**Hand-over after the visit: servo motor for a small machine-tool feed axis**

The customer builds small machine tools. He needs an AC servo motor with a holding brake and a position encoder to drive a slide through an oil-filled gearbox. One slide is vertical and must not drop when power fails. The amplifier does the normal stopping.

**Volume and cost:** 20,000 a year, at a works cost of about 220 euros.

**Performance**
- 0.3 kW class: 1 N m continuous, 3 N m peak, 3000 rpm, in a room of up to 40 °C.
- On the shaft taper: 245 N radial, 78 N axial.
- Brake: holds at least 2 N m with its supply off. The cabinet releases it with 90 V DC, at most 0.3 A.
- Position: 65,536 steps a turn. Angle and whole turns must still be known after a power cut; the cabinet has a 6 V backup battery.

**Existing amplifier and cables**
- 200 Hz at 3000 rpm, 90 V at the rated point, 2.5 A continuous, 7.5 A peak, from a 300 V DC bus.
- It reads a contact that opens when the winding overheats.
- Eight-pole rectangular power plug and 15-pin D signal plug, both leaving to the rear.

**Mounting, fixed by the gearbox**
- 90 mm square flange, pilot 80 h7 and 4 mm high, four M6 screws on a 100 mm circle, put in from the motor side.
- Shaft taper 1 in 10, 11 mm at its large end, which lies 11 mm in front of the mounting face. Woodruff key 3 x 3.7, M6 nut, shaft tip 37 mm from the face. Round the shaft, 50 mm across, the gearbox leaves 8 mm free in front of the face.

**Room and surroundings**
- At most 230 mm behind the mounting face, without plugs.
- Nothing outside the 90 mm square except on top, where 80 mm above the shaft axis is free.
- At most 4.5 kg, because one fitter holds it in place with one hand.
- Gearbox oil stands against the front; coolant splashes the rest. IP65.

# The design

**What the axis asks for**

1. **Eight poles.** 200 Hz at 3000 rpm (50 turns a second) means four pole pairs.

2. **Bearing loads.** The 245 N acts 22.5 mm in front of the mounting face. With bearing centres at 10 and 129.5 mm behind it, the front bearing carries 245 x 152 / 119.5 = 312 N and the rear one 67 N.

3. **The brake holds, and stops only in a power cut.** The amplifier does the normal braking, so I size the brake for static torque and little wear. If power fails while the vertical slide moves, the brake alone must catch it. The slide's drop and the lining's heat and wear must be worked out for that stop and tested from 3000 rpm; a larger lining may follow.

**Fitting a motor between four mounting screws**

4. **The laminations are the outer wall.** The body is 87 mm across flats, with an 8 mm radius flute behind each M6 screw for its head and key. A 4 mm sleeve would leave the core 79 mm across. The tie-bolt holes, which reach 39.75 mm above and below the axis, would then break through its edge. The bare stack also saves a housing and sheds heat directly. It needs paint and sealed joints.

5. **Four M5 x 120 bolts clamp the body.** They pass from the brake housing through the connector housing and stack into the flange bracket, with 10 mm of thread in aluminium. Spigots centre each joint.

6. **Twelve teeth, one coil on each.** An overlapping winding would fit the length, but its coils cross outside the core and cost more to insert. Here a needle winds 48 turns of 0.6 mm wire in place, and a 2 mm lane stays free for it.

7. **Core size.** The toothed stack is 28 mm long and the rotor 53 mm in diameter. At 1 N m the gap shear is 1 / (2π x 0.0265² x 0.028) = 8 kPa, modest for a motor without a fan. The gap is 0.5 mm at the pole crests.

8. **Flat magnets as spokes.** Surface magnets would need curved blocks and a band that widens the gap. Eight plain 11 x 4 mm blocks stand between the poles, held by hooks in the sheets. Rods and two pressed end plates carry the torque to the shaft.

**A shaft that takes the gearbox load**

9. **C45, ground on all seats in one holding.** Bending is highest where the 11 mm neck meets the seal land: 245 x 15.5 / (π x 11³ / 32) = 29 MPa. The lip seal, whose open side faces the oil, would wear a groove in a soft land, so the land must be induction-hardened to at least 50 HRC before grinding; the shaft's drawing doesn't call for it yet.

10. **The front bearing locates, the rear one floats.** The 6003 is held by a keeper plate outside and a circlip inside. A wave washer preloads the 6201 forward with an estimated 80 to 115 N. The gearbox's 78 N push comes close to the lower figure; the front bearing's press fit and circlip hold any excess.

**Holding the slide with the power off**

11. **Springs close the brake.** A permanent-magnet brake loses force as it warms and can close again if its release voltage is too high. Six springs give 208 N. Two faces at 23 mm mean radius and friction 0.35 hold 2 x 0.35 x 208 x 0.023 = 3.3 N m. Friction may fall to 0.21 before 2 N m is lost.

12. **The brake sits between rotor and rear bearing.** Behind the bearing, it would need one more bracket and a long free shaft tail to the encoder. With a 60 mm bearing span, the front load would rise to 245 x 92.5 / 60 = 378 N. Here one wall carries both the brake magnet and the bearing. The price is that brake service means opening the motor.

13. **Three sizes set the air gap.** Spacer 11.85, less lining 5.6 and armature 6, leaves 0.25 mm, so nothing is adjusted in assembly.

**Knowing the angle after a power cut**

14. **The encoder has its own bearings.** A disc on the motor shaft would save two bearings and a coupling, but its optical gap would follow the shaft's movement. A separate unit is built, tested and exchanged whole. A cross-slot coupling grips a tang on each shaft without play.

15. **Optical angle, magnetic turn count.** 1024 lines x 64 steps give 65,536. Gray-code tracks identify the line at switch-on. A ring magnet and two latching sensors count turns, on the battery while the power is off. The boards are drawn without their sensors, chips and plugs, which must still be added.

**Keeping wires dry and clear**

16. **One hood on top and one low in the cap.** Both sockets face rearward. Phase, brake, thermostat and earth leads rise through a silicone bush into the top hood. The brake leads lie in an 8 mm channel, clear of turning parts. Three thermostats in series, one on each phase, form the overheating contact.

17. **No wire crosses the encoder base.** Brake dust therefore has no cable hole into the optical chamber. The signal harness lies in one loop in the cap, long enough to plug in with the cap held aside.

**Making 20,000 a year**

- *Flange bracket, connector housing, brake housing, encoder base:* A380 die castings. Milling from solid would defeat the cost aim. They need draft, rounded inside corners and about 0.5 mm of stock on the fits.
- *Sheets:* 120 a motor, 2.4 million a year, from progressive dies. The varnished stator stack is baked, then ground to 32 mm.
- *Brake magnet body, armature, hub:* pressed from powder, then machined on their working faces, bores and holes.
- *Brake plate, disc, keepers, rotor end plates:* blanked sheet. The lining is hot-pressed round the disc and faced.
- *Cap, end insulators, dust ring, coupling:* injection-moulded.
- *Shafts, spacers, disc hub:* turned. The motor shaft is then hardened on its seal land and ground.
- *Brake springs:* coiled. *Cap gasket:* die-cut. *Lead bush:* moulded in silicone. *Encoder boards:* FR4.
- *Bought:* bearings, seals, magnets, rods, keys, circlips, washers, slot liners and wedges, connectors, code disc, emitter, thermostats and screws.

**Assembly**

1. Bake, grind, insulate, wind and varnish the stator.
2. Build the rotor on its shaft, add key, brake hub and circlip, and balance it.
3. Build the brake in its housing, check the gap, and add the connector housing.
4. Lower these housings over the rotor, turning the shaft until the hub enters the disc. Press on the rear bearing by its inner ring, then fit wave washer and keeper.
5. Fit the front bearing, its keeper and the stator to the flange bracket.
6. Join both halves while drawing the stator leads through the bush. Fit the front circlip and tie bolts.
7. Fit power socket, coupling, encoder and cap, then shaft seal, key, washer and nut.

For service, cap and encoder come off from the rear without opening the motor. A new encoder needs its angle to the rotor stored again, with the brake released. Before that, and before the motor is opened or unbolted, a locking pin in the machine must carry the vertical slide.

**Check against the brief**

- **1 and 3 N m at 3000 rpm:** to be tested. Estimates are 80 V at 2.5 A and 92 V at 7.5 A, within what the 300 V bus can supply.
- **40 °C room:** to be tested; the body is estimated to run 35 K warmer on its mount.
- **245 N and 78 N:** strength met by calculation. Bending and 3 N m of torque give 35 MPa in the shaft, or 106 with a notch factor of 3; C45 bears about 250. The front bearing locates the shaft both ways, and its 312 N is far below the 6003's static 3.2 kN. Its life is to be worked out once the customer gives the running hours.
- **Brake, 2 N m:** met by calculation at 3.3 N m; lining friction to be tested. Coil current is 15 W / 90 V = 0.17 A, of 0.3 A allowed: met. Release when hot: to be tested.
- **Vertical slide in a power cut:** not yet met. Sizing the brake for the stop takes the slide's weight, inertia and permitted drop, which the brief doesn't give.
- **65,536 steps:** met by count, 1024 x 64; the sensor's interpolation is to be tested. Turn count through a power cut: to be tested.
- **Mounting, plugs and overheating contact:** mounting met, with pilot 80 h7 x 4, four 6.6 mm holes on 100 mm and the taper's 11 mm end 11 mm out; the seal's collar, 41 mm across, stands 6 mm in front of the face, inside the free 50 x 8 mm. Contact met: it opens at 140 °C, below the wire's 155 °C. The sockets have the right poles, but their fit to the existing cables and amplifier must be checked on the customer's plug drawings, pin lists and encoder protocol.
- **Length and height:** met, with 208.7 of 230 mm behind the face and 68.5 of 80 mm above the axis. The rest stays inside the 90 mm square.
- **Mass:** met on an estimate of 4.0 kg, of 4.5 allowed.
- **IP65, and gearbox oil at the shaft seal:** to be tested.
- **Cost:** not costed; parts and work must be priced against the 220 euros before release. The bare stack, die castings, needle-wound teeth and flat magnets serve it.

Open weak spots: the braked shaft can rock about 0.6°, from play at spline and spacers; the customer must say whether the slide may move that much. The lining may wear only 0.2 mm from the widest new gap; at 0.5 mm the hot coil pulls an estimated 220 N against 198 N of springs. Beyond that the brake may drag and ruin its lining, so the machine's control must load the closed brake to 2 N m at each start. A worn gap can still pass that, so the control must also watch the motor's current for drag. If the brake slips, the motor must hold the vertical slide until the locking pin carries it, and only then may the control bar the axis. Any opened body joint must be sealed afresh.

The model below doesn't yet reflect the power-cut stop, the brake trial, the watch for drag or the locking pin. I hold back release for the vertical slide until the stop is proven and the machine has the other three.

design.py (build123d, millimetres) builds the pieces and their assembly, and ends with product, the parts list, where each made piece names the folder of its shop programs. Its other words: bodies: what moves as one, the first standing still; joins: how the copies of a body hold; joints: a tree, each at 0 in the pose drawn; after: joints that move first; stops: copies that meet at the end of a range; springs: their two ends; cables: drawn only; order: each copy with the way it comes from, and how far; show: about six seconds of the product at work; stands: false if it is held, hung or bolted down; mounted: what a wall, door or bench holds; part_of: the larger machine; in_place: wound, tied or threaded where it sits; yearly: how many are made in a year; spec: the ratings, loads, sizes and flows of such a product; drives: what moves each axis; tools: tool points with their payload; tolerances: datums, sizes and fits that matter, by piece. Part 1 of 3:

FILE: design.py
"""AC servo motor, 0.3 kW, 1 N m, 3000 rpm, with holding brake and absolute optical encoder.

The shaft runs along x, the mounting face lies at x = 0. Each piece is built about the motor's
axis as its own z, pointing to the rear, with its own y up and z = 0 on its front seating face.
"""

import math
from functools import cache

from build123d import *


# ---- Mounting face: 90 mm servo frame, pilot 80 h7, 4 x M6 clearance on PCD 100
FLANGE = 90
FLANGE_T = 7
FLANGE_CORNER, FLANGE_CORNER_R = 6, 3
PILOT_D, PILOT_H, PILOT_EDGE = 80, 4, 1
COLLAR_D, COLLAR_H, COLLAR_ROOT_R = 41, 6, 2
MOUNT_PCD, MOUNT_HOLE = 100, 6.6
AXIS_Z = FLANGE / 2

# ---- Section of the body: a square with a flute behind each mounting hole
BODY = 87
LOBE = 55
LOBE_R = 3
FLUTE_R = 8
BODY_SWING = math.hypot(BODY, LOBE) / 2 + 1  # the radius that clears its corners

# ---- Joints of the body, measured from the mounting face
STACK_X = 25
HOUSING_X = 57
BRAKE_HOUSING_X = 104
ENCODER_X = 151
HOUSING_L = BRAKE_HOUSING_X - HOUSING_X
BRAKE_HOUSING_L = ENCODER_X - BRAKE_HOUSING_X

# ---- Die castings
WALL = 4
STOCK = 0.5  # for machining
DRAFT_OUT, DRAFT_IN, DRAFT_BOSS = 0.7, 1.2, 2
CAST_R, COVE_R = 1, 0.8
SWELL = 0.2  # the body's section at a parting, over its mean
RIB = 3
ROOM_R, BOSS_BLEND_R = 2.5, 2
EDGE = 0.4  # lead-in chamfers
REGISTER_D, BRAKE_REGISTER_D = 77, 74.5  # of the stack, and of the brake housing
SPIGOT_PLAY, SEALED_PLAY = 0.04, 0.08
STACK_SPIGOT_H, BRAKE_SPIGOT_H = 1.5, 3
ROOM_D = 73.8
ROOM_NECK = 29  # between the tie bolts
SPIGOT_H, REGISTER_ROOM = 5, 0.5  # a register is this much deeper than its spigot
ORING_CORD, ORING_GROOVE_W, ORING_GROOVE_DEPTH, ORING_AT = 1.5, 2.15, 1.2, 2.5
TIE_AT = (21, 37)
TIE_BOLT_L, TIE_THREAD_X, TIE_GRIP, TIE_TAP, TIE_LEAD = 120, 19, 10, 11.5, 3.8
TIE_HOLE, TIE_CORE, TIE_HEAD_HOLE, PIN_DRAFT = 5.5, 6.4, 9.7, 1
TIE_HEAD_X = TIE_THREAD_X - TIE_GRIP + TIE_BOLT_L
BASE_SCREW_L, BASE_THREAD = 35, (17, 24)  # in the brake housing, between two cored holes
SCREW_SEAL_BORE, SCREW_SEAL_WEB, SCREW_SEAL_D, SCREW_SEAL_T = 3.1, 4.6, 6.3, 1  # bonded seals under the screws of encoder and cap
SCREW_L, CAP_SCREW_L, SENSOR_SCREW_L = 8, 10, 5
SCREW_TAP = 7.5  # depth of the blind M3 threads

# ---- Connector hood, in the housing's own coordinates
HOOD_W, HOOD_TOP, HOOD_R = 33, 68.5, 2.5
HOOD_FRONT, HOOD_REAR = 3, 44
HOOD_ROOT_R = 2
EAR_AT, EAR_R, EAR_TIP_R, EAR_L, EAR_BLEND_R = (17.5, 57.5), 6, 2.2, 22, 1.5  # one on each side
PLUG_SCREW_X, EAR_NOTCH_W, EAR_NOTCH_Z = 19.5, 3.6, 32  # M3 for the cable plug; its hole runs out into a notch in the ear's flank
POCKET_W, POCKET_H, POCKET_R, POCKET_Y, POCKET_WALL = 27.4, 20.4, 2, 55.8, 3
SOCKET_SEAT, SOCKET_SHOULDER, SOCKET_PLAY, SOCKET_SCREW_X, SOCKET_RIB = 32, 2, 0.6, 10, 6.2
SOCKET_W, SOCKET_H, SOCKET_FLANGE, SOCKET_BACK, SOCKET_TAIL = 13.5, 14, 2, 6, 4
SOCKET_PITCH, SOCKET_PIN = 4, 1.5
SOCKET_POLES = [(column, row) for row in (1, 0, -1) for column in (-1, 0, 1) if (column, row) != (0, 1)]  # the key stands in place of the ninth
WINDOW_D, WINDOW_W, WINDOW_Y, WINDOW_Z = 32, 10, 35.8, 8  # way of the leads into the hood
BUSH_Y, BUSH_H, BUSH_PITCH = 40, 6.5, 2.8  # the rubber bush that fills it and holds each lead
LEAD_D, BRAKE_LEAD_D = 1.6, 1.3
WEB_T, WEB_BORE = 5, 70.4
LEAD_CHANNEL_W, LEAD_CHANNEL_Y, LEAD_CHANNEL_R = 8, 38.5, 1.5  # through web and spigot: the brake's leads lie in it as the housing goes over the brake
EARTH_AT, EARTH_Z, EARTH_BOSS, EARTH_TAP, TERMINAL_T = (35.8, -16), 15, 6, 8.5, 0.75
EARTH_WASHER = (3.1, 5.6, 1)  # DIN 7980
STACK_PIN_AT, STACK_PIN_D, STACK_PIN_L, STACK_PIN_HOLE = (39, 16), 3, 40, 10  # ISO 8752: earths every sheet and clocks the stack

# ---- Bearings (bore, outside, width) and seal
FRONT_BEARING = (17, 35, 10)  # 6003
REAR_BEARING = (12, 32, 10)  # 6201
ENCODER_BEARING = (6, 13, 5)  # 686
BEARING_EDGE = 0.3
FRONT_BEARING_X = 5
FRONT_KEEPER_X = FRONT_BEARING_X + FRONT_BEARING[2]
FRONT_NIP = 0.2  # the outer ring stands this proud of its boss, so that the keeper clamps it
FRONT_BOSS_X = FRONT_KEEPER_X - FRONT_NIP
SHOULDER_D = 30
BOSS_WALL = 4.5
FLANGE_FLOOR, FLANGE_WELL_D, FLANGE_WELL_FLOOR = 4, 68, 0.5
FLANGE_RIBS, FLANGE_RIB_TOP = 6, 12
KEEPER_D, KEEPER_BORE, KEEPER_T, KEEPER_PCD, KEEPER_LOBE = 53, 26.5, 2, 44, 7
M3_CLEAR = 3.4
WAVE_D, WAVE_BORE, WAVE_T, WAVE_H, WAVE_FREE = 31.6, 25, 0.5, 2, 3.1  # 115 N/mm: 80 to 115 N once the bearings' end play is taken up
WAVE_BITE = 0.15
SEAL = (15, 35, 7)  # DIN 3760
SEAL_DEPTH = 7.3
CIRCLIP_GROOVE, CIRCLIP_SLOT, CIRCLIP_T = 16.2, 1.1, 1  # DIN 471, 17 mm

# ---- Stator: 12 teeth, one coil on each
SHEET = 0.5  # sheets are stacked to height, not by count, and the baked stack is ground on both faces to its length within 0.05; it is drawn of even sheets
END_SHEETS = 4  # without teeth: they form the register at each end of the stack
CORE_X = STACK_X + END_SHEETS * SHEET
CORE_L = HOUSING_X - STACK_X - 2 * END_SHEETS * SHEET
CORE_SHEETS = round(CORE_L / SHEET)
TEETH = 12
STATOR_BORE = 54
TOOTH_W, SHOE_R, YOKE_R, SLOT_MOUTH = 6, 28.4, 35.4, 2  # the winding needle passes the mouth, and a lane as wide stays free down the slot
TOOTH_NOTCH_DEPTH, TOOTH_NOTCH_R = 0.6, 0.3  # two on each tooth, as wide as a slot's mouth: they cancel the cogging
TURNS, WIRE_D = 48, 0.6
SLOT_R = 1
PAPER = 0.25  # the slot liners
INSULATOR_D, INSULATOR_BORE, INSULATOR_T, INSULATOR_DRAFT = 73, 54.6, 3, 0.6  # its thickness is the creepage from end turns to core
LINER_L = CORE_L + 2 * INSULATOR_T
GUIDE_T, GUIDE_H, GUIDE_W = 1.05, 5.5, 10.5
WEDGE_R, WEDGE_W, WEDGE_T = 29.4, 5, 0.5  # its foot laps the liner's ends behind the mouth, its stem parts the two phases
COIL_END = 4.5
COIL_R0, COIL_R1 = SHOE_R + PAPER, YOKE_R - PAPER
COIL_R = (COIL_R0 + COIL_R1) / 2
COIL_FRONT_X, COIL_REAR_X = CORE_X - INSULATOR_T - COIL_END, CORE_X + CORE_L + INSULATOR_T + COIL_END
THERMOSTAT = (4.6, 9, 3)
THERMOSTAT_ANGLES = (150, 180, 210)  # one on each phase

# ---- Rotor: 8 magnets as spokes between bulged poles
POLES = 8
AIR_GAP = 0.5
ROTOR_R = STATOR_BORE / 2 - AIR_GAP
POLE_FACE_R = 15
MAGNET_W, MAGNET_T, MAGNET_R, MAGNET_PLAY = 11, 4, 13.5, 0.05
MAGNET_L = CORE_L - 2 * MAGNET_PLAY
HOOK_GAP = 2
TIE_RING_BORE, TIE_RING_R, POLE_WEB, MAGNET_NIB = 21, 11.6, 1, 1.2
ROD_D, ROD_L, ROD_PCD, ROD_HOLE, ROD_SEAT = 4, 35, 39, 4.1, 3.98
END_PLATE_D, END_PLATE_T, END_PLATE_BORE = 51, 3, 20
PLATE_PRESS = 0.04

# ---- Brake: holds 2 N m at least, applied by springs, released by 90 V DC
END_WALL_Z, END_WALL_T = 17, 4
BRAKE_ROOM_D = 73.5
MAGNET_BODY_D, MAGNET_BODY_L, MAGNET_BODY_BORE, MAGNET_PILOT_H, MAGNET_BODY_EDGE = 68, 34, 19, 1.5, 1
MAGNET_BODY_X = BRAKE_HOUSING_X + END_WALL_Z - MAGNET_BODY_L
GROOVE_D0, GROOVE_D1, GROOVE_DEPTH = 37, 52, 28
POLE_RELIEF = 0.05  # the inner pole lies this far below the outer one, so that remanence can't hold the armature
BRAKE_COIL_L, POTTING, POTTING_BELOW = 25, 0.6, 0.5
LEAD_NOTCH_W, LEAD_NOTCH_DEPTH, LEAD_POTTED_R = 4, 6, 31  # the resin fills the notch out to this radius, and holds the leads
BRAKE_LEADS_AT = (0.9, 4)  # to each side, and under the pole face
BRAKE_PCD, BRAKE_SCREW_L, BRAKE_HOLE, BRAKE_BOSS, BRAKE_BOSS_Z = 60, 55, 4.3, 9.5, 26
BRAKE_SCREW_ANGLE = 30
BRAKE_GAP = 0.25  # within 0.05, from three sizes: spacer, armature, and the faced lining
SPRINGS, SPRING_D, SPRING_WIRE, SPRING_COILS, SPRING_FREE, SPRING_L = 6, 5, 0.9, 14, 23, 18
SPRING_POCKET = 5.5
ARMATURE_T, ARMATURE_NOTCH = 6, 8.15
ARMATURE_RECESS_D, ARMATURE_RECESS = 32, 3  # room for the hub's end
DISC_D, DISC_T, DISC_NOTCHES, DISC_NOTCH_D = 47, 2, 12, 3  # the notches in its rim key the lining
LINING_D, LINING_BORE, LINING_T = 51, 41, 5.6  # moulded round the disc's rim; the spacers keep it within 0.5 of the axis
PLATE_D, PLATE_T, PLATE_BORE = 69.5, 2.3, 33
NOTCH_R = 1.5
SPACER_D, SPACER_SEAT_D, SPACER_PILOT_L = 8, 5.8, 2.5
SPACER_L = LINING_T + ARMATURE_T + BRAKE_GAP
ARMATURE_X = MAGNET_BODY_X - BRAKE_GAP - ARMATURE_T
LINING_X = ARMATURE_X - LINING_T
DISC_Z = (LINING_T - DISC_T) / 2
PLATE_X = LINING_X - PLATE_T
SPLINES, SPLINE_ROOT, SPLINE_TIP, SPLINE_W, SPLINE_PLAY = 6, 26, 30, 6, 0.04  # ISO 14, 6 x 26 x 30
SPLINE_R, SPLINE_ROOM = 0.6, 0.2
HUB_X, HUB_L, HUB_BORE, HUB_LEAD = 69.5, 12, 17, 1  # 1.5 of full tooth stays behind the disc, and 1.25 of room behind the circlip
KEY_W, KEY_L, KEY_IN_SHAFT, KEY_IN_HUB = 5, 10, 3, 2.3  # DIN 6885 A
REAR_KEEPER_Z = 32.5
REAR_KEEPER_X = BRAKE_HOUSING_X + REAR_KEEPER_Z
REAR_BEARING_X = REAR_KEEPER_X - WAVE_H - REAR_BEARING[2]

# ---- Shaft: taper 1 in 10 from 11 mm, Woodruff key DIN 6888 3 x 3.7, M6 tip
TIP_X, TAPER_X0, TAPER_X1, LAND_X = -37, -28, -11, -7
TAPER_D, TAPER, TAPER_ROOT_R = 11, 0.1, 1.5
TIP_D, TIP_CHAMFER, RELIEF_D, RELIEF_W = 6, 0.7, 4.6, 1.5
LEAD_IN = 1  # length of the cones that lead a seal, plate or bearing onto its seat
CENTRE_D = 2.5
WOODRUFF_D, WOODRUFF_W, WOODRUFF_H, WOODRUFF_SUNK, WOODRUFF_X = 10, 3, 3.7, 2.5, -22.5
WOODRUFF_SEAT_W = 2.98  # P9
WOODRUFF_R = (TAPER_D - TAPER * (TAPER_X1 - WOODRUFF_X)) / 2 - WOODRUFF_SUNK + WOODRUFF_D / 2
SHAFT_ANGLE, NUT_ANGLE = 225, 10  # where the key and a corner of the nut point
SHAFT_WASHER = (6.1, 9.9, 1.6)  # DIN 7980
JOURNAL_X = 2
SHAFT_COLLAR_D, SHAFT_BODY_D = 22, 19.6
SHAFT_END_X = 139.5
FIT_PLAY = 0.02
FRONT_JOURNAL, REAR_JOURNAL = FRONT_BEARING[0] + 0.01, REAR_BEARING[0] + 0.01  # the top of k5
HUB_SEAT, ROTOR_SEAT = HUB_BORE - FIT_PLAY, END_PLATE_BORE + PLATE_PRESS  # the first is bonded, the second pressed

# ---- Encoder
TANG_D, TANG_W, TANG_H = 11.6, 5, 4.4  # on the end of each shaft
COUPLING_D, COUPLING_T, COUPLING_FLOAT = 16, 2, 1.1
JAW_L, JAW_H, JAW_T, JAW_LEAD, JAW_DRAFT = 10, 4, 2.6, 0.4, 0.6
SPRUNG_JAW_T, SPRUNG_JAW_ROOM = 1.15, 0.03
BEAD_L, BEAD_GRIP = 4, 0.1  # it stands this far into the tang, and presses with about 11 N: no play up to 50 mN m, where the encoder takes 10
ENCODER_HEAD_X = SHAFT_END_X + COUPLING_T + COUPLING_FLOAT
ENCODER_HEAD_L, ENCODER_SHOULDER_D, ENCODER_STUB_D, STUB_PRESS, STUB_LEAD = 5.4, 8, 5, 0.03, 0.6
ENCODER_REGISTER_D, ENCODER_POCKET_D = 72, 65
BASE_T, BASE_FLOOR, BASE_WEB, BASE_RIM_Z, BASE_RIM_D = 5, 8.5, 3, 13, 75.1
BASE_BOSS_D, BASE_LIP, BASE_LIP_D = 19, 1, 11
BASE_SEAT_D, ENCODER_JOURNAL = ENCODER_BEARING[1] + FIT_PLAY, ENCODER_BEARING[0] - FIT_PLAY  # both bonded
FLOOR_X = ENCODER_X + BASE_FLOOR
ENCODER_BEARING_X = FLOOR_X - 2 * ENCODER_BEARING[2]
DISC_HUB_D, DISC_HUB_NOSE, DISC_HUB_SEAT, DISC_HUB_L = 16, 1, 3.7, 5.7  # the glass runs 1.2 over the sensor, within 0.6
CODE_DISC_D, CODE_DISC_BORE, CODE_DISC_T = 42, 10, 1
DISC_PILOT_D = 9.9  # leaves room to centre the tracks before the glue sets
TRACK_R, CODE_LINES = 17, 1024  # 64 steps on each line give 65,536 a turn
TURN_MAGNET = (10, 5, 3)  # outside, bore, height
TURN_SENSOR_R = 4
RING_D, RING_T, RING_H, RING_PLAY, RING_DRAFT, RING_HOLE = 67, 1.5, 11.5, 0.2, 1, 3.6
RING_PCD, RING_BOSS, RING_ANGLES = 57, 6.6, (90, 210, 330)
RETAINER_W, RETAINER_T, LED_BOSS, LED_BOSS_L = 19, 1.6, 10.2, 5.5
LED_D, LED_H, LED_RIM_D, LED_PITCH, LED_HOLE, LED_PLAY, LED_SEAT = 7, 5.5, 7.8, 2.54, 0.9, 0.3, 1.2
BOARD_T, BOARD_HOLE, BOARD_SCREW_L = 1.6, 3.2, 20
BOARD_X = FLOOR_X + RING_H
SENSOR_BOARD_W, SENSOR_BOARD_R0, SENSOR_BOARD_R1 = 26, 11, 29.5
SENSOR_SCREW_AT, SENSOR_HOLE = (9.8, -25.5), 2.5  # room to set the sensor on the tracks by its signals, before the screws are tightened
SENSOR_PLUG_R, SENSOR_WAY = 26, (13, 6)
SIGNAL_PLUG_AT, SENSOR_PLUG_AT, PLUG_H = (0, -9), (16, -6), 4.2  # on the main board

# ---- Red cap
GASKET_T, GASKET_SQUEEZED, GASKET_BORE, GASKET_HEAD_HOLE, GASKET_FOOT_HOLE = 1.5, 1.15, 76, 6.7, 5.9  # 40 Shore A
CAP_X = ENCODER_X + BASE_T + GASKET_SQUEEZED
CAP_PLATE, CAP_DRUM_Z, CAP_L = 8, 26, 47.5
CAP_LIP, CAP_LIP_Y = 3.2, -32  # below this height the plate is only a lip, which its screws and gasket need
CAP_DRUM_D, CAP_HOOD_D = 80, 79
CAP_HOOD_TOP, CAP_HOOD_BOTTOM, CAP_HOOD_SLOPE = 0, -25, 11
CAP_EDGE_R, CAP_ROOT_R = 1.5, 0.6
CAP_WALL, CAP_DRAFT = 2.2, 1
CAP_HOOD_ROOT_R = CAP_WALL / 2  # where the hood stands on the drum; one wall more on the inside
CAP_SCREW_AT, CAP_SCREW_SEAT, CAP_HEAD_HOLE = (22.5, 38.5), 2.4, 6.8
CAP_BOSS, CAP_FOOT = 10.2, 5.5  # the feet seat on the base through the gasket, and set its squeeze
DSUB_Y = -10  # DA-15 to IEC 60807
DSUB_SHELL, DSUB_FLANGE, DSUB_SCREWS, DSUB_PITCH = (26.2, 9.2, 6), (39.2, 12.5, 6.5), 33.3, (2.74, 2.84)
DSUB_BACK, DSUB_PLAY, DSUB_THREAD = 3.5, 0.3, 5.5
POST_H, POST_STUD, POST_THREAD, POST_SEAT_D, POST_SUNK = 5, 6, 4, 7, 1  # the posts end 6.2 over the flange, so that the plug goes home

PITCH = {2: 0.4, 3: 0.5, 4: 0.7, 5: 0.8, 6: 1}  # ISO 261, coarse


# ======== Shared geometry


def polar(radius, angle):
    return radius * math.cos(math.radians(angle)), radius * math.sin(math.radians(angle))


def circle_of(diameter, count, start):
    return [polar(diameter / 2, start + 360 * k / count) for k in range(count)]


def corners(x, y):
    return [(x, y), (-x, y), (-x, -y), (x, -y)]


def at_height(points, z):
    return [(x, y, z) for x, y in points]


MOUNT_HOLES = circle_of(MOUNT_PCD, 4, 45)
TIE_BOLTS = corners(*TIE_AT)
BASE_SCREWS = corners(*reversed(TIE_AT))
CAP_SCREWS = corners(*CAP_SCREW_AT)
KEEPER_SCREWS = circle_of(KEEPER_PCD, 3, 90)
BRAKE_SCREWS = circle_of(BRAKE_PCD, 3, BRAKE_SCREW_ANGLE)
SPRING_PLACES = circle_of(BRAKE_PCD, SPRINGS, 0)
RODS = circle_of(ROD_PCD, POLES, 180 / POLES)
RING_SCREWS = [polar(RING_PCD / 2, angle) for angle in RING_ANGLES]
SENSOR_SCREWS = [(side * SENSOR_SCREW_AT[0], SENSOR_SCREW_AT[1]) for side in (1, -1)]
SOCKET_SCREWS = [(side * SOCKET_SCREW_X, POCKET_Y) for side in (1, -1)]
PLUG_SCREWS = [(side * PLUG_SCREW_X, EAR_AT[1]) for side in (1, -1)]
DSUB_HOLES = [(side * DSUB_SCREWS / 2, DSUB_Y) for side in (1, -1)]
LED_LEADS = [(side * LED_PITCH / 2, -TRACK_R) for side in (-1, 1)]


def half_section(points):
    """A closed outline of (radius, z) points, to be revolved about z."""
    return Plane.XZ * Face(Wire.make_polygon(points))


def drafted(outline, start, end, angle):
    """The outline drawn from height start to height end, narrowing by the draft angle on the way."""
    prism = Solid.extrude(Pos(0, 0, start) * outline.face(), (0, 0, end - start))
    sides = [face for face in prism.faces() if abs(face.normal_at().Z) < 0.5]
    return prism.draft(sides, Plane((0, 0, start), z_dir=(0, 0, end - start)), angle)


def drafted_pin(diameter, start, end, angle):
    return drafted(Face(Wire.make_circle(diameter / 2)), start, end, angle)


def tube(outside, bore, length):
    with BuildPart(mode=Mode.PRIVATE) as ring:
        with BuildSketch():
            Circle(outside / 2)
            Circle(bore / 2, mode=Mode.SUBTRACT)
        extrude(amount=length)
    return ring.part


def edges_at(shape, z):
    return [edge for edge in shape.edges() if all(abs((edge @ t).Z - z) < 1e-4 for t in (0, 0.5, 1))]


def rounded_at(solid, z, radius=CAST_R):
    return solid.solid().fillet(radius, edges_at(solid, z))


def coved(part, *heights, radius=COVE_R):
    """Rounds the inside corners at these heights: the edges that have metal on three of their four sides."""
    solid = part.solid()
    for z in heights:
        inside = []
        for edge in edges_at(solid, z):
            across = (edge % 0.5).cross(Vector(0, 0, 1))
            if sum(solid.is_inside(edge @ 0.5 + (across * a + Vector(0, 0, b))) for a, b in corners(0.1, 0.1)) == 3:
                inside.append(edge)
        solid = solid.fillet(radius, inside)
    return solid


def drilled_hole(diameter, depth):
    """A blind hole from z = 0 downward, with its drill point."""
    r = diameter / 2
    return Solid.revolve(half_section([(0, 1), (r, 1), (r, -depth), (0, -depth - r / math.tan(math.radians(59)))]), 360, Axis.Z)


def tapped_hole(size, depth):
    """A blind thread from z = 0 downward, drilled three pitches deeper."""
    thread = Solid.make_cylinder(size / 2, depth + 1, Plane.XY.offset(-depth))
    return drilled_hole(size - PITCH[size], depth + 3 * PITCH[size]).fuse(thread)


def body_outline(grow=0):
    """The body's section, grown all round."""
    with BuildSketch(mode=Mode.PRIVATE) as outline:
        Rectangle(BODY + 2 * grow, LOBE + 2 * grow)
        Rectangle(LOBE + 2 * grow, BODY + 2 * grow)
        outer = outline.vertices().group_by(lambda v: round(math.hypot(v.X, v.Y), 3))[-1]
        fillet(outer, max(LOBE_R + grow, CAST_R))
        fillet([v for v in outline.vertices() if abs(abs(v.X) - abs(v.Y)) < 1e-6], FLUTE_R - grow)
    return outline.sketch


def room_outline(diameter=ROOM_D, sides=LOBE - 2 * WALL):
    """The room inside a casting: round at the flutes, open toward the flats, solid round the bolts."""
    with BuildSketch(mode=Mode.PRIVATE) as room:
        Circle(diameter / 2)
        Rectangle(BODY - 2 * WALL, sides)
        Rectangle(ROOM_NECK, BODY - 2 * WALL)
        fillet(room.vertices(), ROOM_R)
    return room.sketch


def keeper_boss_outline(bearing):
    """A bearing's boss with three lobes for the keeper's screws."""
    radius = bearing[1] / 2 + BOSS_WALL
    with BuildSketch(mode=Mode.PRIVATE) as boss:
        Circle(radius)
        with Locations(KEEPER_SCREWS):
            Circle(KEEPER_LOBE / 2 + STOCK)
        fillet([v for v in boss.vertices() if math.isclose(math.hypot(v.X, v.Y), radius) and abs(v.Y) > 1], BOSS_BLEND_R)
    return boss.sketch


def radial_bars(width, inner, outer, count, start):
    with BuildSketch(mode=Mode.PRIVATE) as bars:
        with PolarLocations((inner + outer) / 2, count, start):
            Rectangle(outer - inner, width)
    return bars.faces()


def sealed_spigot(diameter, z, way):
    """(radius, z) points of a spigot with its O-ring groove, from its root at z toward way."""
    r, root = (diameter - SEALED_PLAY) / 2, diameter / 2 - ORING_GROOVE_DEPTH
    near, far = ORING_AT - ORING_GROOVE_W / 2, ORING_AT + ORING_GROOVE_W / 2
    steps = [(r, 0), (r, near), (root, near), (root, far), (r, far), (r, SPIGOT_H - EDGE), (r - EDGE, SPIGOT_H)]
    return [(radius, z + way * rise) for radius, rise in steps]


def plain_spigot(diameter, height, z, way):
    """(radius, z) points of a centring spigot, from its root at z toward way."""
    r = (diameter - SPIGOT_PLAY) / 2
    return [(r, z), (r, z + way * (height - EDGE)), (r - EDGE, z + way * height)]


def bore_mouth(diameter, z, way, lead=EDGE):
    """(radius, z) points of a bore's chamfered mouth at z; the bore runs toward way."""
    return [(diameter / 2 + lead, z), (diameter / 2, z + way * lead)]


FAR = FLANGE  # a radius outside of everything


# ======== Housings: each die casting as cast, then as machined


@cache
def flange_casting():
    spigot_top, boss_top = STACK_X + STACK_SPIGOT_H + STOCK, FRONT_BOSS_X + STOCK
    with BuildSketch(mode=Mode.PRIVATE) as plate:
        Rectangle(FLANGE, FLANGE)
        chamfer(plate.vertices(), FLANGE_CORNER)
        fillet(plate.vertices(), FLANGE_CORNER_R)
    with BuildPart(mode=Mode.PRIVATE) as room:
        add(rounded_at(drafted(room_outline(), spigot_top, FLANGE_FLOOR, DRAFT_IN), FLANGE_FLOOR))
        add(rounded_at(drafted_pin(FLANGE_WELL_D, FLANGE_FLOOR + 1, FLANGE_WELL_FLOOR, DRAFT_BOSS), FLANGE_WELL_FLOOR))
        add(drafted(keeper_boss_outline(FRONT_BEARING), 0, boss_top, DRAFT_BOSS), mode=Mode.SUBTRACT)
        for rib in radial_bars(RIB + STOCK, FRONT_BEARING[1] / 2, BODY / 2, FLANGE_RIBS, 0):
            add(drafted(rib, 0, FLANGE_RIB_TOP, DRAFT_BOSS), mode=Mode.SUBTRACT)
    with BuildPart(mode=Mode.PRIVATE) as casting:
        add(drafted(plate.sketch, FLANGE_T, -STOCK, 2 * DRAFT_OUT))
        add(drafted(body_outline(SWELL), FLANGE_T, STACK_X + STOCK, DRAFT_IN))
        back = casting.faces().filter_by(Plane.XY).sort_by(Axis.Z)[1]
        fillet(back.inner_wires()[0].edges(), CAST_R)
        add(drafted_pin(PILOT_D + 3 * STOCK, 0, -PILOT_H - STOCK, DRAFT_BOSS))
        add(drafted_pin(COLLAR_D + 4 * STOCK, -PILOT_H, -COLLAR_H - STOCK, DRAFT_BOSS))
        add(drafted_pin(REGISTER_D + 2 * STOCK, STACK_X, spigot_top, DRAFT_BOSS))
        add(room.part, mode=Mode.SUBTRACT)
        add(drafted_pin(SEAL[1] - 2 * STOCK, -COLLAR_H - STOCK, SEAL_DEPTH - COLLAR_H - STOCK, DRAFT_BOSS), mode=Mode.SUBTRACT)
        add(drafted_pin(FRONT_BEARING[1] - 2 * STOCK, boss_top, FRONT_BEARING_X + STOCK, DRAFT_BOSS), mode=Mode.SUBTRACT)
        add(drafted_pin(SHOULDER_D - 2 * STOCK, FRONT_BEARING_X + STOCK, 0, DRAFT_BOSS), mode=Mode.SUBTRACT)
        with Locations(TIE_BOLTS):
            add(drafted_pin(TIE_CORE, STACK_X + STOCK, TIE_THREAD_X, DRAFT_BOSS), mode=Mode.SUBTRACT)
            add(drafted_pin(TIE_LEAD, TIE_THREAD_X, TIE_THREAD_X - TIE_TAP - 2, DRAFT_BOSS), mode=Mode.SUBTRACT)
    return coved(casting.part, -PILOT_H - STOCK, -STOCK, FLANGE_WELL_FLOOR, FRONT_BEARING_X + STOCK, STACK_X + STOCK)


# What the lathe leaves, as (radius, z), each from the outside inward
FLANGE_FRONT = [(FAR, 0), (PILOT_D / 2, 0), (PILOT_D / 2, PILOT_EDGE - PILOT_H), (PILOT_D / 2 - PILOT_EDGE, -PILOT_H), (COLLAR_D / 2 + STOCK, -PILOT_H), (COLLAR_D / 2 - STOCK, -COLLAR_H)]
FLANGE_SEAL_BORE = [*bore_mouth(SEAL[1], -COLLAR_H, 1), (SEAL[1] / 2, SEAL_DEPTH - COLLAR_H), (SHOULDER_D / 2, SEAL_DEPTH - COLLAR_H)]
FLANGE_REAR = [(FAR, STACK_X), *plain_spigot(REGISTER_D, STACK_SPIGOT_H, STACK_X, 1)]
FLANGE_BEARING_BORE = [(KEEPER_D / 2 + 1, FRONT_BOSS_X), *bore_mouth(FRONT_BEARING[1], FRONT_BOSS_X, -1), (FRONT_BEARING[1] / 2, FRONT_BEARING_X), (SHOULDER_D / 2, FRONT_BEARING_X)]


def make_flange_bracket():
    front, top = -COLLAR_H - 2, STACK_X + STACK_SPIGOT_H
    with BuildPart() as bracket:
        add(flange_casting())
        turned_away = [(0, front), (FAR, front), *FLANGE_FRONT, *FLANGE_SEAL_BORE, *reversed(FLANGE_BEARING_BORE), (KEEPER_D / 2 + 1, top), *reversed(FLANGE_REAR), (FAR, top + 2), (0, top + 2)]
        revolve(half_section(turned_away), Axis.Z, mode=Mode.SUBTRACT)
        fillet(min(edges_at(bracket.part, -PILOT_H), key=lambda edge: edge.radius), COLLAR_ROOT_R)
        with Locations([Location((*at, 0), (180, 0, 0)) for at in MOUNT_HOLES]):
            CounterSinkHole(MOUNT_HOLE / 2, MOUNT_HOLE / 2 + EDGE, FLANGE_T, 90)
        with Locations(at_height(TIE_BOLTS, TIE_THREAD_X)):
            add(tapped_hole(5, TIE_TAP), mode=Mode.SUBTRACT)
        with Locations(at_height(KEEPER_SCREWS, FRONT_BOSS_X)):
            add(tapped_hole(3, SCREW_TAP), mode=Mode.SUBTRACT)
    return bracket.part


def pocket_outline(inset):
    with BuildSketch(mode=Mode.PRIVATE) as outline:
        RectangleRounded(POCKET_W - 2 * inset, POCKET_H - 2 * inset, POCKET_R)
    return outline.sketch


def wall_boss(at, width):
    """A boss round this place, which grows out of the wall on +x."""
    with BuildSketch(mode=Mode.PRIVATE) as boss:
        with Locations((at[0] + width / 2, at[1])):
            SlotCenterToCenter(width, width)
    return boss.sketch


def hood_pocket():
    """The room inside the hood, open to the rear. The socket seals on a shoulder all round, with a rib on each side for its screws."""
    mouth, room = [Pos(0, POCKET_Y) * pocket_outline(inset) for inset in (0, SOCKET_SHOULDER)]
    with BuildPart(mode=Mode.PRIVATE) as pocket:
        add(drafted(mouth, HOOD_REAR, SOCKET_SEAT, DRAFT_IN))
        add(rounded_at(drafted(room, SOCKET_SEAT, HOOD_FRONT + POCKET_WALL, DRAFT_IN), HOOD_FRONT + POCKET_WALL))
        for x, y in SOCKET_SCREWS:
            with BuildSketch(mode=Mode.PRIVATE) as rib:
                with Locations((x + math.copysign(SOCKET_RIB / 2, x), y)):
                    SlotCenterToCenter(SOCKET_RIB, SOCKET_RIB + 2 * STOCK)
            add(drafted(rib.sketch, HOOD_FRONT, SOCKET_SEAT, DRAFT_IN), mode=Mode.SUBTRACT)
    return pocket.part


@cache
def housing_casting():
    front, rear, web = -STACK_SPIGOT_H - STOCK, HOUSING_L + BRAKE_SPIGOT_H + STOCK, HOUSING_L - WEB_T
    with BuildSketch(mode=Mode.PRIVATE) as hood:
        with Locations((0, HOOD_TOP)):
            Rectangle(HOOD_W, HOOD_TOP - BODY / 2 + WALL, align=(Align.CENTER, Align.MAX))
    with BuildPart(mode=Mode.PRIVATE) as block:
        add(drafted(hood.sketch, HOOD_REAR, HOOD_FRONT, DRAFT_OUT))
        fillet([e for e in block.edges() if (e @ 0.5).Z < HOOD_REAR - 1 and (e @ 0.5).Y > BODY / 2], HOOD_R)
    with BuildSketch(Plane.XZ, mode=Mode.PRIVATE) as ear:
        with BuildLine():
            flank = Line((EAR_R, HOOD_REAR), (EAR_TIP_R, HOOD_REAR - EAR_L))
            nose = TangentArc(flank @ 1, (0, HOOD_REAR - EAR_L - EAR_TIP_R * math.tan(math.atan2(EAR_L, EAR_R - EAR_TIP_R) / 2)), tangent=flank % 1)
            Polyline(nose @ 1, (0, HOOD_REAR), flank @ 0)
        make_face()
    with BuildSketch(mode=Mode.PRIVATE) as channel:
        with Locations((0, LEAD_CHANNEL_Y)):
            RectangleRounded(LEAD_CHANNEL_W, LEAD_CHANNEL_W, LEAD_CHANNEL_R, align=(Align.CENTER, Align.MAX))
    bosses = [drafted(wall_boss(at, EARTH_BOSS + 2 * STOCK), HOUSING_L, top, DRAFT_IN) for at, top in ((EARTH_AT, EARTH_Z), (STACK_PIN_AT, -STOCK))]
    with BuildPart(mode=Mode.PRIVATE) as casting:
        add(drafted(body_outline(SWELL), HOOD_REAR, -STOCK, DRAFT_OUT))
        add(block.part)
        root = [e for e in casting.edges() if abs((e @ 0.5).Y - BODY / 2) < 0.4 and abs((e @ 0.5).X) < HOOD_W / 2 + 1 and 1 < (e @ 0.5).Z < HOOD_REAR - 1]
        fillet(root, HOOD_ROOT_R)
        for side in (1, -1):
            with Locations((side * EAR_AT[0], EAR_AT[1])):
                add(Solid.revolve(ear.sketch.face(), 360, Axis.Z).rotate(Axis.Z, 90 + 90 * side))
        ear_roots = [e for e in casting.edges() if abs(abs((e @ 0.5).X) - HOOD_W / 2) < 0.4 and abs((e @ 0.5).Y - EAR_AT[1]) < EAR_R and HOOD_REAR / 3 < (e @ 0.5).Z < HOOD_REAR - 1]
        fillet(ear_roots, EAR_BLEND_R)
        notch = drafted(wall_boss(PLUG_SCREWS[0], EAR_NOTCH_W), HOOD_REAR - EAR_L - EAR_TIP_R, EAR_NOTCH_Z, DRAFT_IN)
        add([notch, notch.mirror(Plane.YZ)], mode=Mode.SUBTRACT)
        add(drafted(body_outline(SWELL), HOOD_REAR, HOUSING_L + STOCK, DRAFT_OUT))
        add(drafted_pin(REGISTER_D + 2 * STOCK, 0, front, DRAFT_BOSS))
        add(drafted_pin(BRAKE_REGISTER_D + 3 * STOCK, HOUSING_L, rear, DRAFT_BOSS))
        room = rounded_at(drafted(room_outline(), front, web, DRAFT_IN), web)
        add(room.cut(*bosses), mode=Mode.SUBTRACT)
        add(drafted_pin(WEB_BORE + STOCK, rear, web, DRAFT_IN), mode=Mode.SUBTRACT)
        add(drafted(channel.sketch, rear, web - CAST_R, DRAFT_BOSS), mode=Mode.SUBTRACT)
        add(hood_pocket(), mode=Mode.SUBTRACT)
        with Locations(TIE_BOLTS):
            add(drafted_pin(TIE_CORE, front, HOUSING_L / 2, PIN_DRAFT), mode=Mode.SUBTRACT)
            add(drafted_pin(TIE_CORE, HOUSING_L - front, HOUSING_L / 2, PIN_DRAFT), mode=Mode.SUBTRACT)
    return coved(casting.part, -STOCK, HOOD_FRONT + POCKET_WALL)


HOUSING_FRONT = [(FAR, 0), *plain_spigot(REGISTER_D, STACK_SPIGOT_H, 0, -1)]
HOUSING_REAR = [(FAR, HOUSING_L), *plain_spigot(BRAKE_REGISTER_D, BRAKE_SPIGOT_H, HOUSING_L, 1)]


def make_connector_housing():
    front, rear = -STACK_SPIGOT_H, HOUSING_L + BRAKE_SPIGOT_H
    with BuildPart() as housing:
        add(housing_casting())
        revolve(half_section([*HOUSING_FRONT, (0, front), (0, front - 2), (FAR, front - 2)]), Axis.Z, mode=Mode.SUBTRACT)
        revolve(half_section([*HOUSING_REAR, (0, rear), (0, rear + 2), (FAR, rear + 2)]), Axis.Z, mode=Mode.SUBTRACT)
        with BuildSketch(Plane.XY.offset(WINDOW_Z)):
            SlotCenterPoint((0, WINDOW_Y / 2), (0, WINDOW_Y), WINDOW_D)
        extrude(amount=WINDOW_W, mode=Mode.SUBTRACT)
        with Locations(at_height(PLUG_SCREWS, HOOD_REAR)):
            add(drilled_hole(3 - PITCH[3], HOOD_REAR - EAR_NOTCH_Z), mode=Mode.SUBTRACT)
            Hole(3 / 2, SCREW_TAP)
        with Locations(at_height(SOCKET_SCREWS, SOCKET_SEAT)):
            add(tapped_hole(3, SCREW_TAP), mode=Mode.SUBTRACT)
        with Locations(Location((*EARTH_AT, EARTH_Z), (180, 0, 0))):
            add(tapped_hole(3, EARTH_TAP), mode=Mode.SUBTRACT)
        with Locations(Location((*STACK_PIN_AT, 0), (180, 0, 0))):
            add(drilled_hole(STACK_PIN_D, STACK_PIN_HOLE), mode=Mode.SUBTRACT)
    return housing.part


@cache
def make_lead_bush():
    """Fills the window under the hood; z = 0 is its lower face, and its y points to the motor's front."""
    with BuildPart() as bush:
        with BuildSketch(Plane.XZ):
            with Locations((0, WINDOW_Y - BUSH_Y)):
                Circle(WINDOW_D / 2)
            Rectangle(WINDOW_D, BUSH_H, align=(Align.CENTER, Align.MIN), mode=Mode.INTERSECT)
        extrude(amount=WINDOW_W / 2, both=True)
        for column, row in SOCKET_POLES:
            with Locations((column * SOCKET_PITCH, row * BUSH_PITCH, BUSH_H)):
                Hole((BRAKE_LEAD_D if row < 0 and column else LEAD_D) / 2)
    return bush.part


@cache
def brake_housing_casting():
    rear, wall_rear, head_z = BRAKE_HOUSING_L + STOCK, END_WALL_Z + END_WALL_T, TIE_HEAD_X - BRAKE_HOUSING_X
    with BuildPart(mode=Mode.PRIVATE) as rear_room:
        add(rounded_at(drafted_pin(ENCODER_REGISTER_D - STOCK, rear, wall_rear, DRAFT_IN), wall_rear))  # half the stock: the O-ring seals in the dense skin
        add(drafted(keeper_boss_outline(REAR_BEARING), END_WALL_Z, REAR_KEEPER_Z + STOCK, DRAFT_BOSS), mode=Mode.SUBTRACT)
        for rib in radial_bars(RIB, REAR_BEARING[1] / 2, BODY / 2, 3, BRAKE_SCREW_ANGLE):
            add(drafted(rib, END_WALL_Z, BRAKE_BOSS_Z, DRAFT_BOSS), mode=Mode.SUBTRACT)
        with PolarLocations(0, 3, BRAKE_SCREW_ANGLE):
            add(drafted(wall_boss((BRAKE_PCD / 2, 0), BRAKE_BOSS), END_WALL_Z, BRAKE_BOSS_Z, DRAFT_BOSS), mode=Mode.SUBTRACT)
    with BuildPart(mode=Mode.PRIVATE) as casting:
        add(drafted(body_outline(SWELL), rear, -STOCK, DRAFT_OUT))
        add(rounded_at(drafted(room_outline(BRAKE_ROOM_D, ROOM_NECK), -STOCK, END_WALL_Z + STOCK, DRAFT_IN), END_WALL_Z + STOCK), mode=Mode.SUBTRACT)
        add(drafted_pin(MAGNET_BODY_D - 3, END_WALL_Z + 1, END_WALL_Z - STOCK, 10))
        add(rear_room.part, mode=Mode.SUBTRACT)
        add(drafted_pin(REAR_BEARING[1] - 2 * STOCK, REAR_KEEPER_Z + STOCK, END_WALL_Z - STOCK, DRAFT_IN), mode=Mode.SUBTRACT)
        with Locations(TIE_BOLTS):
            add(drafted_pin(TIE_CORE, -STOCK, END_WALL_Z, PIN_DRAFT), mode=Mode.SUBTRACT)
            add(drafted_pin(TIE_CORE - STOCK, head_z, END_WALL_Z, PIN_DRAFT), mode=Mode.SUBTRACT)
            add(drafted_pin(TIE_HEAD_HOLE, rear, head_z, PIN_DRAFT), mode=Mode.SUBTRACT)
        with Locations(BASE_SCREWS):
            add(drafted_pin(TIE_CORE, -STOCK, BASE_THREAD[0], PIN_DRAFT), mode=Mode.SUBTRACT)
            add(drafted_pin(TIE_HEAD_HOLE, rear, BASE_THREAD[1], DRAFT_IN), mode=Mode.SUBTRACT)
    return coved(casting.part, BASE_THREAD[0], END_WALL_Z + STOCK, wall_rear)


BRAKE_HOUSING_FRONT = [(FAR, 0), *bore_mouth(BRAKE_REGISTER_D, 0, 1), (BRAKE_REGISTER_D / 2, BRAKE_SPIGOT_H + REGISTER_ROOM), (BRAKE_ROOM_D / 2 - 1, BRAKE_SPIGOT_H + REGISTER_ROOM + 1)]
BRAKE_HOUSING_SEAT = [(MAGNET_BODY_D / 2, END_WALL_Z), *bore_mouth(REAR_BEARING[1], END_WALL_Z, 1)]
ENCODER_REGISTER_Z = BRAKE_HOUSING_L - SPIGOT_H - REGISTER_ROOM
BRAKE_HOUSING_REAR = [(FAR, BRAKE_HOUSING_L), *bore_mouth(ENCODER_REGISTER_D, BRAKE_HOUSING_L, -1), (ENCODER_REGISTER_D / 2, ENCODER_REGISTER_Z), (ENCODER_REGISTER_D / 2 - 1.5, ENCODER_REGISTER_Z - 1)]
BRAKE_HOUSING_BOSS = [(KEEPER_D / 2 + 1, REAR_KEEPER_Z), *bore_mouth(REAR_BEARING[1], REAR_KEEPER_Z, -1)]


def make_brake_housing():
    rear = BRAKE_HOUSING_L + 2
    with BuildPart() as housing:
        add(brake_housing_casting())
        turned_away = [(0, -2), (FAR, -2), *BRAKE_HOUSING_FRONT, *BRAKE_HOUSING_SEAT, *reversed(BRAKE_HOUSING_BOSS), *reversed(BRAKE_HOUSING_REAR), (FAR, rear), (0, rear)]
        revolve(half_section(turned_away), Axis.Z, mode=Mode.SUBTRACT)
        with Locations(at_height(BRAKE_SCREWS, BRAKE_BOSS_Z)):
            Hole(4 / 2, BRAKE_BOSS_Z - END_WALL_Z)
        with Locations(at_height(KEEPER_SCREWS, REAR_KEEPER_Z)):
            add(tapped_hole(3, SCREW_TAP), mode=Mode.SUBTRACT)
        with Locations(at_height(BASE_SCREWS, BASE_THREAD[1])):
            Hole(3 / 2, BASE_THREAD[1] - BASE_THREAD[0])
    return housing.part


BASE_BOSS_Z = ENCODER_BEARING_X - BASE_LIP - ENCODER_X


@cache
def encoder_base_casting():
    front, web, top = -SPIGOT_H - STOCK, BASE_FLOOR - BASE_WEB, BASE_RIM_Z + STOCK
    with BuildSketch(mode=Mode.PRIVATE) as pocket:
        Circle(ENCODER_POCKET_D / 2)
    with BuildPart(mode=Mode.PRIVATE) as room:
        add(drafted(pocket.sketch, front, web, DRAFT_BOSS))
        add(drafted_pin(BASE_BOSS_D, web, BASE_BOSS_Z, DRAFT_BOSS), mode=Mode.SUBTRACT)
        for angle in RING_ANGLES:
            with BuildSketch(mode=Mode.PRIVATE) as boss:
                with Locations(polar(RING_PCD / 2 + RING_BOSS / 2, angle)):
                    SlotCenterToCenter(RING_BOSS, RING_BOSS, rotation=angle)
            add(drafted(boss.sketch, web, 1, DRAFT_BOSS), mode=Mode.SUBTRACT)
    with BuildPart(mode=Mode.PRIVATE) as casting:
        add(drafted(body_outline(), BASE_T + STOCK, -STOCK, 2 * DRAFT_OUT))
        add(drafted_pin(ENCODER_REGISTER_D + 3 * STOCK, 0, front, DRAFT_BOSS))
        add(drafted_pin(BASE_RIM_D + 3 * STOCK, BASE_T, top, DRAFT_BOSS))
        add(room.part, mode=Mode.SUBTRACT)
        add(drafted_pin(RING_D - 2 * STOCK, top, BASE_FLOOR + STOCK, DRAFT_BOSS), mode=Mode.SUBTRACT)
        add(drafted_pin(BASE_LIP_D - STOCK, BASE_FLOOR + STOCK, BASE_BOSS_Z, DRAFT_IN), mode=Mode.SUBTRACT)
    return coved(casting.part, -STOCK, web, BASE_FLOOR + STOCK)


BASE_FRONT = [(FAR, 0), *sealed_spigot(ENCODER_REGISTER_D, 0, -1)]
BASE_REAR = [(FAR, BASE_T), (BASE_RIM_D / 2, BASE_T), (BASE_RIM_D / 2, BASE_RIM_Z - EDGE), (BASE_RIM_D / 2 - EDGE, BASE_RIM_Z)]
BASE_RECESS = [*bore_mouth(RING_D + RING_PLAY, BASE_RIM_Z, -1), ((RING_D + RING_PLAY) / 2, BASE_FLOOR)]
BASE_BORE = [*bore_mouth(BASE_SEAT_D, BASE_FLOOR, -1), (BASE_SEAT_D / 2, BASE_BOSS_Z + BASE_LIP), (BASE_LIP_D / 2, BASE_BOSS_Z + BASE_LIP), (BASE_LIP_D / 2, BASE_BOSS_Z - 1)]


def make_encoder_base():
    front, top = -SPIGOT_H, BASE_RIM_Z + 2
    with BuildPart() as base:
        add(encoder_base_casting())
        revolve(half_section([*BASE_FRONT, (0, front), (0, front - 2), (FAR, front - 2)]), Axis.Z, mode=Mode.SUBTRACT)
        revolve(half_section([*BASE_REAR, *BASE_RECESS, *BASE_BORE, (0, BASE_BOSS_Z - 1), (0, top), (FAR, top)]), Axis.Z, mode=Mode.SUBTRACT)
        for places, diameter in ((BASE_SCREWS, M3_CLEAR), (CAP_SCREWS, 3), (RING_SCREWS, 3), (SENSOR_SCREWS, 2)):
            with Locations(at_height(places, BASE_FLOOR)):
                Hole(diameter / 2, BASE_FLOOR)
    return base.part


def cap_body(inset):
    """The cap's outside, or with an inset its inside: plate, drum, and the hood low at the rear."""
    edge_r = CAP_EDGE_R - inset / 3
    root = Plane.XY.offset(CAP_DRUM_Z - 2 * CAP_WALL)
    with BuildPart(mode=Mode.PRIVATE) as hood:
        with BuildSketch(root):
            with Locations((0, CAP_HOOD_TOP - inset)):
                Rectangle(CAP_DRUM_D, CAP_HOOD_TOP - CAP_HOOD_BOTTOM - 2 * inset, align=(Align.CENTER, Align.MAX))
            Circle(CAP_HOOD_D / 2 - inset, mode=Mode.INTERSECT)
        extrude(amount=CAP_L - inset - root.origin.Z)
        draft([face for face in hood.faces() if abs(face.normal_at().Z) < 0.5 and face.normal_at().Y > -0.9], root, CAP_DRAFT)
        draft(hood.faces().sort_by(Axis.Y)[0], root, CAP_HOOD_SLOPE)
        fillet([edge for edge in hood.edges() if abs((edge % 0.5).Z) > 0.5], 2 * edge_r)
    with BuildSketch(mode=Mode.PRIVATE) as below:
        with Locations((0, CAP_LIP_Y + inset)):
            Rectangle(FAR, FAR, align=(Align.CENTER, Align.MAX))
    with BuildPart(mode=Mode.PRIVATE) as body:
        add(rounded_at(drafted(body_outline(-inset), 0, CAP_PLATE - inset, CAP_DRAFT), CAP_PLATE - inset, edge_r))
        add(drafted(below.sketch, CAP_PLATE, CAP_LIP - inset, CAP_DRAFT), mode=Mode.SUBTRACT)
        add(rounded_at(drafted_pin(CAP_DRUM_D - 2 * inset, 0, CAP_DRUM_Z - inset, CAP_DRAFT), CAP_DRUM_Z - inset, edge_r))
        add(rounded_at(hood.part, CAP_L - inset, edge_r))
        drum_end = CAP_DRUM_Z - inset
        flanks = [face for face in body.faces() if face.bounding_box().min.Z < drum_end + edge_r < face.bounding_box().max.Z]
        fillet([edge for face in flanks for edge in face.edges() if edge.bounding_box().max.Z < drum_end + edge_r], CAP_HOOD_ROOT_R + inset)
    return body.part


def dsub_outline(grow=0):
    width, height, _ = DSUB_SHELL
    with BuildSketch(mode=Mode.PRIVATE) as shell:
        Trapezoid(width + 2 * grow + 0.8, height + 2 * grow, 80, rotation=180)
        fillet(shell.vertices(), 2.5 + grow)
    return shell.sketch


@cache
def make_cap():
    with BuildSketch(mode=Mode.PRIVATE) as post_seats:  # both open into the socket's window
        with Locations((0, DSUB_Y)):
            SlotCenterToCenter(DSUB_SCREWS, POST_SEAT_D)
    with BuildPart() as cap:
        add(coved(cap_body(0), CAP_PLATE, CAP_LIP, radius=CAP_ROOT_R))
        with BuildPart(mode=Mode.SUBTRACT):
            add(cap_body(CAP_WALL))
            with Locations(CAP_SCREWS):
                add(drafted_pin(CAP_BOSS, CAP_PLATE, 0, CAP_DRAFT), mode=Mode.SUBTRACT)
        with Locations(CAP_SCREWS):
            add(drafted_pin(CAP_FOOT, 0, -GASKET_SQUEEZED, CAP_DRAFT))
            add(drafted_pin(CAP_HEAD_HOLE, CAP_PLATE, CAP_SCREW_SEAT, CAP_DRAFT), mode=Mode.SUBTRACT)
        add(drafted(post_seats.sketch, CAP_L, CAP_L - POST_SUNK, CAP_DRAFT), mode=Mode.SUBTRACT)
        with Locations(at_height(CAP_SCREWS, CAP_SCREW_SEAT) + at_height(DSUB_HOLES, CAP_L)):
            Hole(M3_CLEAR / 2, CAP_SCREW_SEAT + GASKET_SQUEEZED)
        extrude(Pos(0, DSUB_Y, CAP_L) * dsub_outline(DSUB_PLAY), amount=-CAP_WALL, mode=Mode.SUBTRACT)
    return cap.part

@cache
def gasket_outline():
    with BuildSketch(mode=Mode.PRIVATE) as gasket:
        add(body_outline(-0.1))
        Circle(GASKET_BORE / 2, mode=Mode.SUBTRACT)
        with Locations(CAP_SCREWS):
            Circle(GASKET_FOOT_HOLE / 2, mode=Mode.SUBTRACT)
        with Locations(BASE_SCREWS):
            Circle(GASKET_HEAD_HOLE / 2, mode=Mode.SUBTRACT)
        for place in BASE_SCREWS:  # the holes round the screw heads open inward
            with Locations(Pos(place) * Rot(0, 0, math.degrees(math.atan2(place[1], place[0])))):
                Rectangle(GASKET_HEAD_HOLE, GASKET_HEAD_HOLE, align=(Align.MAX, Align.CENTER), mode=Mode.SUBTRACT)
    return gasket.sketch


def make_cap_gasket():
    with BuildPart() as gasket:
        extrude(gasket_outline(), amount=GASKET_T)
    return gasket.part


def make_bearing_keeper():
    with BuildPart() as keeper:
        with BuildSketch():
            Circle(KEEPER_D / 2)
            Circle(KEEPER_BORE / 2, mode=Mode.SUBTRACT)
            with Locations(KEEPER_SCREWS):
                Circle(M3_CLEAR / 2, mode=Mode.SUBTRACT)
        extrude(amount=KEEPER_T)
    return keeper.part


# ======== Stator


def slot_room(inset=0):
    """The room between the tooth on +x and the next one, drawn in by inset, without its mouth."""
    half = 180 / TEETH
    with BuildSketch(mode=Mode.PRIVATE) as room:
        with Locations(Rot(0, 0, -half) * Pos(SHOE_R + inset, TOOTH_W / 2 + inset)):
            Rectangle(FAR, FAR, align=(Align.MIN, Align.MIN))
        Circle(YOKE_R - inset, mode=Mode.INTERSECT)
        Rectangle(FAR, FAR, align=(Align.MIN, Align.MAX), mode=Mode.INTERSECT)
        fillet([v for v in room.vertices() if v.Y < -1], SLOT_R - inset)
        mirror(about=Plane.XZ)
    return room.sketch.rotate(Axis.Z, half)


def slot_lane(width, start=STATOR_BORE / 2 - 1, end=YOKE_R - 1):
    """A strip down the middle of that slot."""
    return radial_bars(width, start, end, 1, 180 / TEETH)[0]


def slot_outline():
    with BuildSketch(mode=Mode.PRIVATE) as slot:
        add(slot_room())
        add(slot_lane(SLOT_MOUTH))
    return slot.sketch


def frame_outline(bore):
    with BuildSketch(mode=Mode.PRIVATE) as frame:
        add(body_outline())
        Circle(bore / 2, mode=Mode.SUBTRACT)
        with Locations(TIE_BOLTS):
            Circle(TIE_HOLE / 2, mode=Mode.SUBTRACT)
        with Locations(STACK_PIN_AT):
            Circle(STACK_PIN_D / 2, mode=Mode.SUBTRACT)
    return frame.sketch


def tooth_notches():
    """With the slots' mouths they make 36 even gaps round the bore."""
    with BuildSketch(mode=Mode.PRIVATE) as notches:
        for side in (1, -1):
            with PolarLocations(STATOR_BORE / 2, TEETH, side * 60 / TEETH):
                RectangleRounded(2 * TOOTH_NOTCH_DEPTH, SLOT_MOUTH, TOOTH_NOTCH_R)
    return notches.sketch


def make_stator_lamination():
    with BuildPart() as lamination:
        with BuildSketch():
            add(frame_outline(STATOR_BORE))
            with PolarLocations(0, TEETH):
                add(slot_outline(), mode=Mode.SUBTRACT)
            add(tooth_notches(), mode=Mode.SUBTRACT)
        extrude(amount=SHEET)
    return lamination.part


def make_end_lamination():
    with BuildPart() as lamination:
        extrude(frame_outline(REGISTER_D), amount=SHEET)
    return lamination.part


@cache
def make_stator_insulator():
    """Lies on an end of the stack. It carries the end turns between its rim and a guide on each tooth, and backs the ends of the slot liners."""
    top = INSULATOR_T + GUIDE_H
    with BuildPart() as insulator:
        add(drafted_pin(INSULATOR_D, 0, top, INSULATOR_DRAFT))
        add(drafted_pin(2 * YOKE_R + EDGE / 2, top, INSULATOR_T, INSULATOR_DRAFT), mode=Mode.SUBTRACT)
        Cylinder(INSULATOR_BORE / 2, 2 * top, mode=Mode.SUBTRACT)
        with BuildSketch(mode=Mode.PRIVATE) as guide:
            with Locations((SHOE_R, 0)):
                Rectangle(GUIDE_T, GUIDE_W, align=(Align.MAX, Align.CENTER))
        with PolarLocations(0, TEETH):
            add(drafted(guide.sketch, INSULATOR_T, top, INSULATOR_DRAFT))
            add(extrude(slot_outline(), amount=INSULATOR_T, mode=Mode.PRIVATE), mode=Mode.SUBTRACT)
    return insulator.part


def make_slot_liner():
    """One sheet of paper lines the slot from end to end, and both insulators with it."""
    with BuildPart() as liner:
        with BuildSketch():
            add(slot_room())
            add(slot_room(PAPER), mode=Mode.SUBTRACT)
            add(slot_lane(SLOT_MOUTH), mode=Mode.SUBTRACT)
        extrude(amount=LINER_L)
    return liner.part


def make_slot_wedge():
    with BuildPart() as wedge:
        with BuildSketch():
            add(slot_lane(WEDGE_W, WEDGE_R, WEDGE_R + WEDGE_T))
            add(slot_lane(2 * WEDGE_T, WEDGE_R, COIL_R1))
        extrude(amount=LINER_L)
    return wedge.part


def coil_sides():
    """What a coil fills of the two slots beside the tooth on +x."""
    with BuildSketch(mode=Mode.PRIVATE) as sides:
        add(slot_room(PAPER))
        add(slot_lane(2 * SLOT_MOUTH, end=FAR).moved(Location(polar(SLOT_MOUTH / 2, 90 + 180 / TEETH))), mode=Mode.SUBTRACT)
        add(slot_lane(WEDGE_W, end=WEDGE_R + WEDGE_T), mode=Mode.SUBTRACT)
        side = sides.faces().sort_by(Axis.Y)[0]
    return [side, side.mirror(Plane.XZ)]


def make_stator_coil():
    """One coil round the tooth on +x; z = 0 is the middle of the stack."""
    sides, length = coil_sides(), LINER_L + 2 * COIL_END
    with BuildSketch(mode=Mode.PRIVATE) as plan:
        with Locations((COIL_R0, 0)):
            Rectangle(COIL_R1, TOOTH_W + 2 * SLOT_R, align=(Align.MIN, Align.CENTER))
        Circle(COIL_R1, mode=Mode.INTERSECT)
        add(sides)
    with BuildPart() as coil:
        extrude(plan.sketch, amount=length / 2, both=True)
        extrude(plan.sketch - sides, amount=LINER_L / 2, both=True, mode=Mode.SUBTRACT)
        with BuildSketch(Plane.YZ):
            RectangleRounded(2 * COIL_R1 * math.sin(math.pi / TEETH), length, COIL_END)
        extrude(amount=YOKE_R, mode=Mode.INTERSECT)
    return coil.part


def make_thermostat():
    with BuildPart() as thermostat:
        Box(*THERMOSTAT, align=(Align.CENTER, Align.CENTER, Align.MIN))
        fillet(thermostat.edges().filter_by(Axis.Y), 0.6)
    return thermostat.part


# ======== Rotor

HUB_CLIP_X = HUB_X + HUB_L
FRONT_CLIP_X = FRONT_BEARING_X - CIRCLIP_T
PACK_X0, PACK_X1 = CORE_X - END_PLATE_T, CORE_X + CORE_L + END_PLATE_T
TAPER_TIP_D = TAPER_D - TAPER * (TAPER_X1 - TAPER_X0)
KEY_X = HUB_X + HUB_L / 2
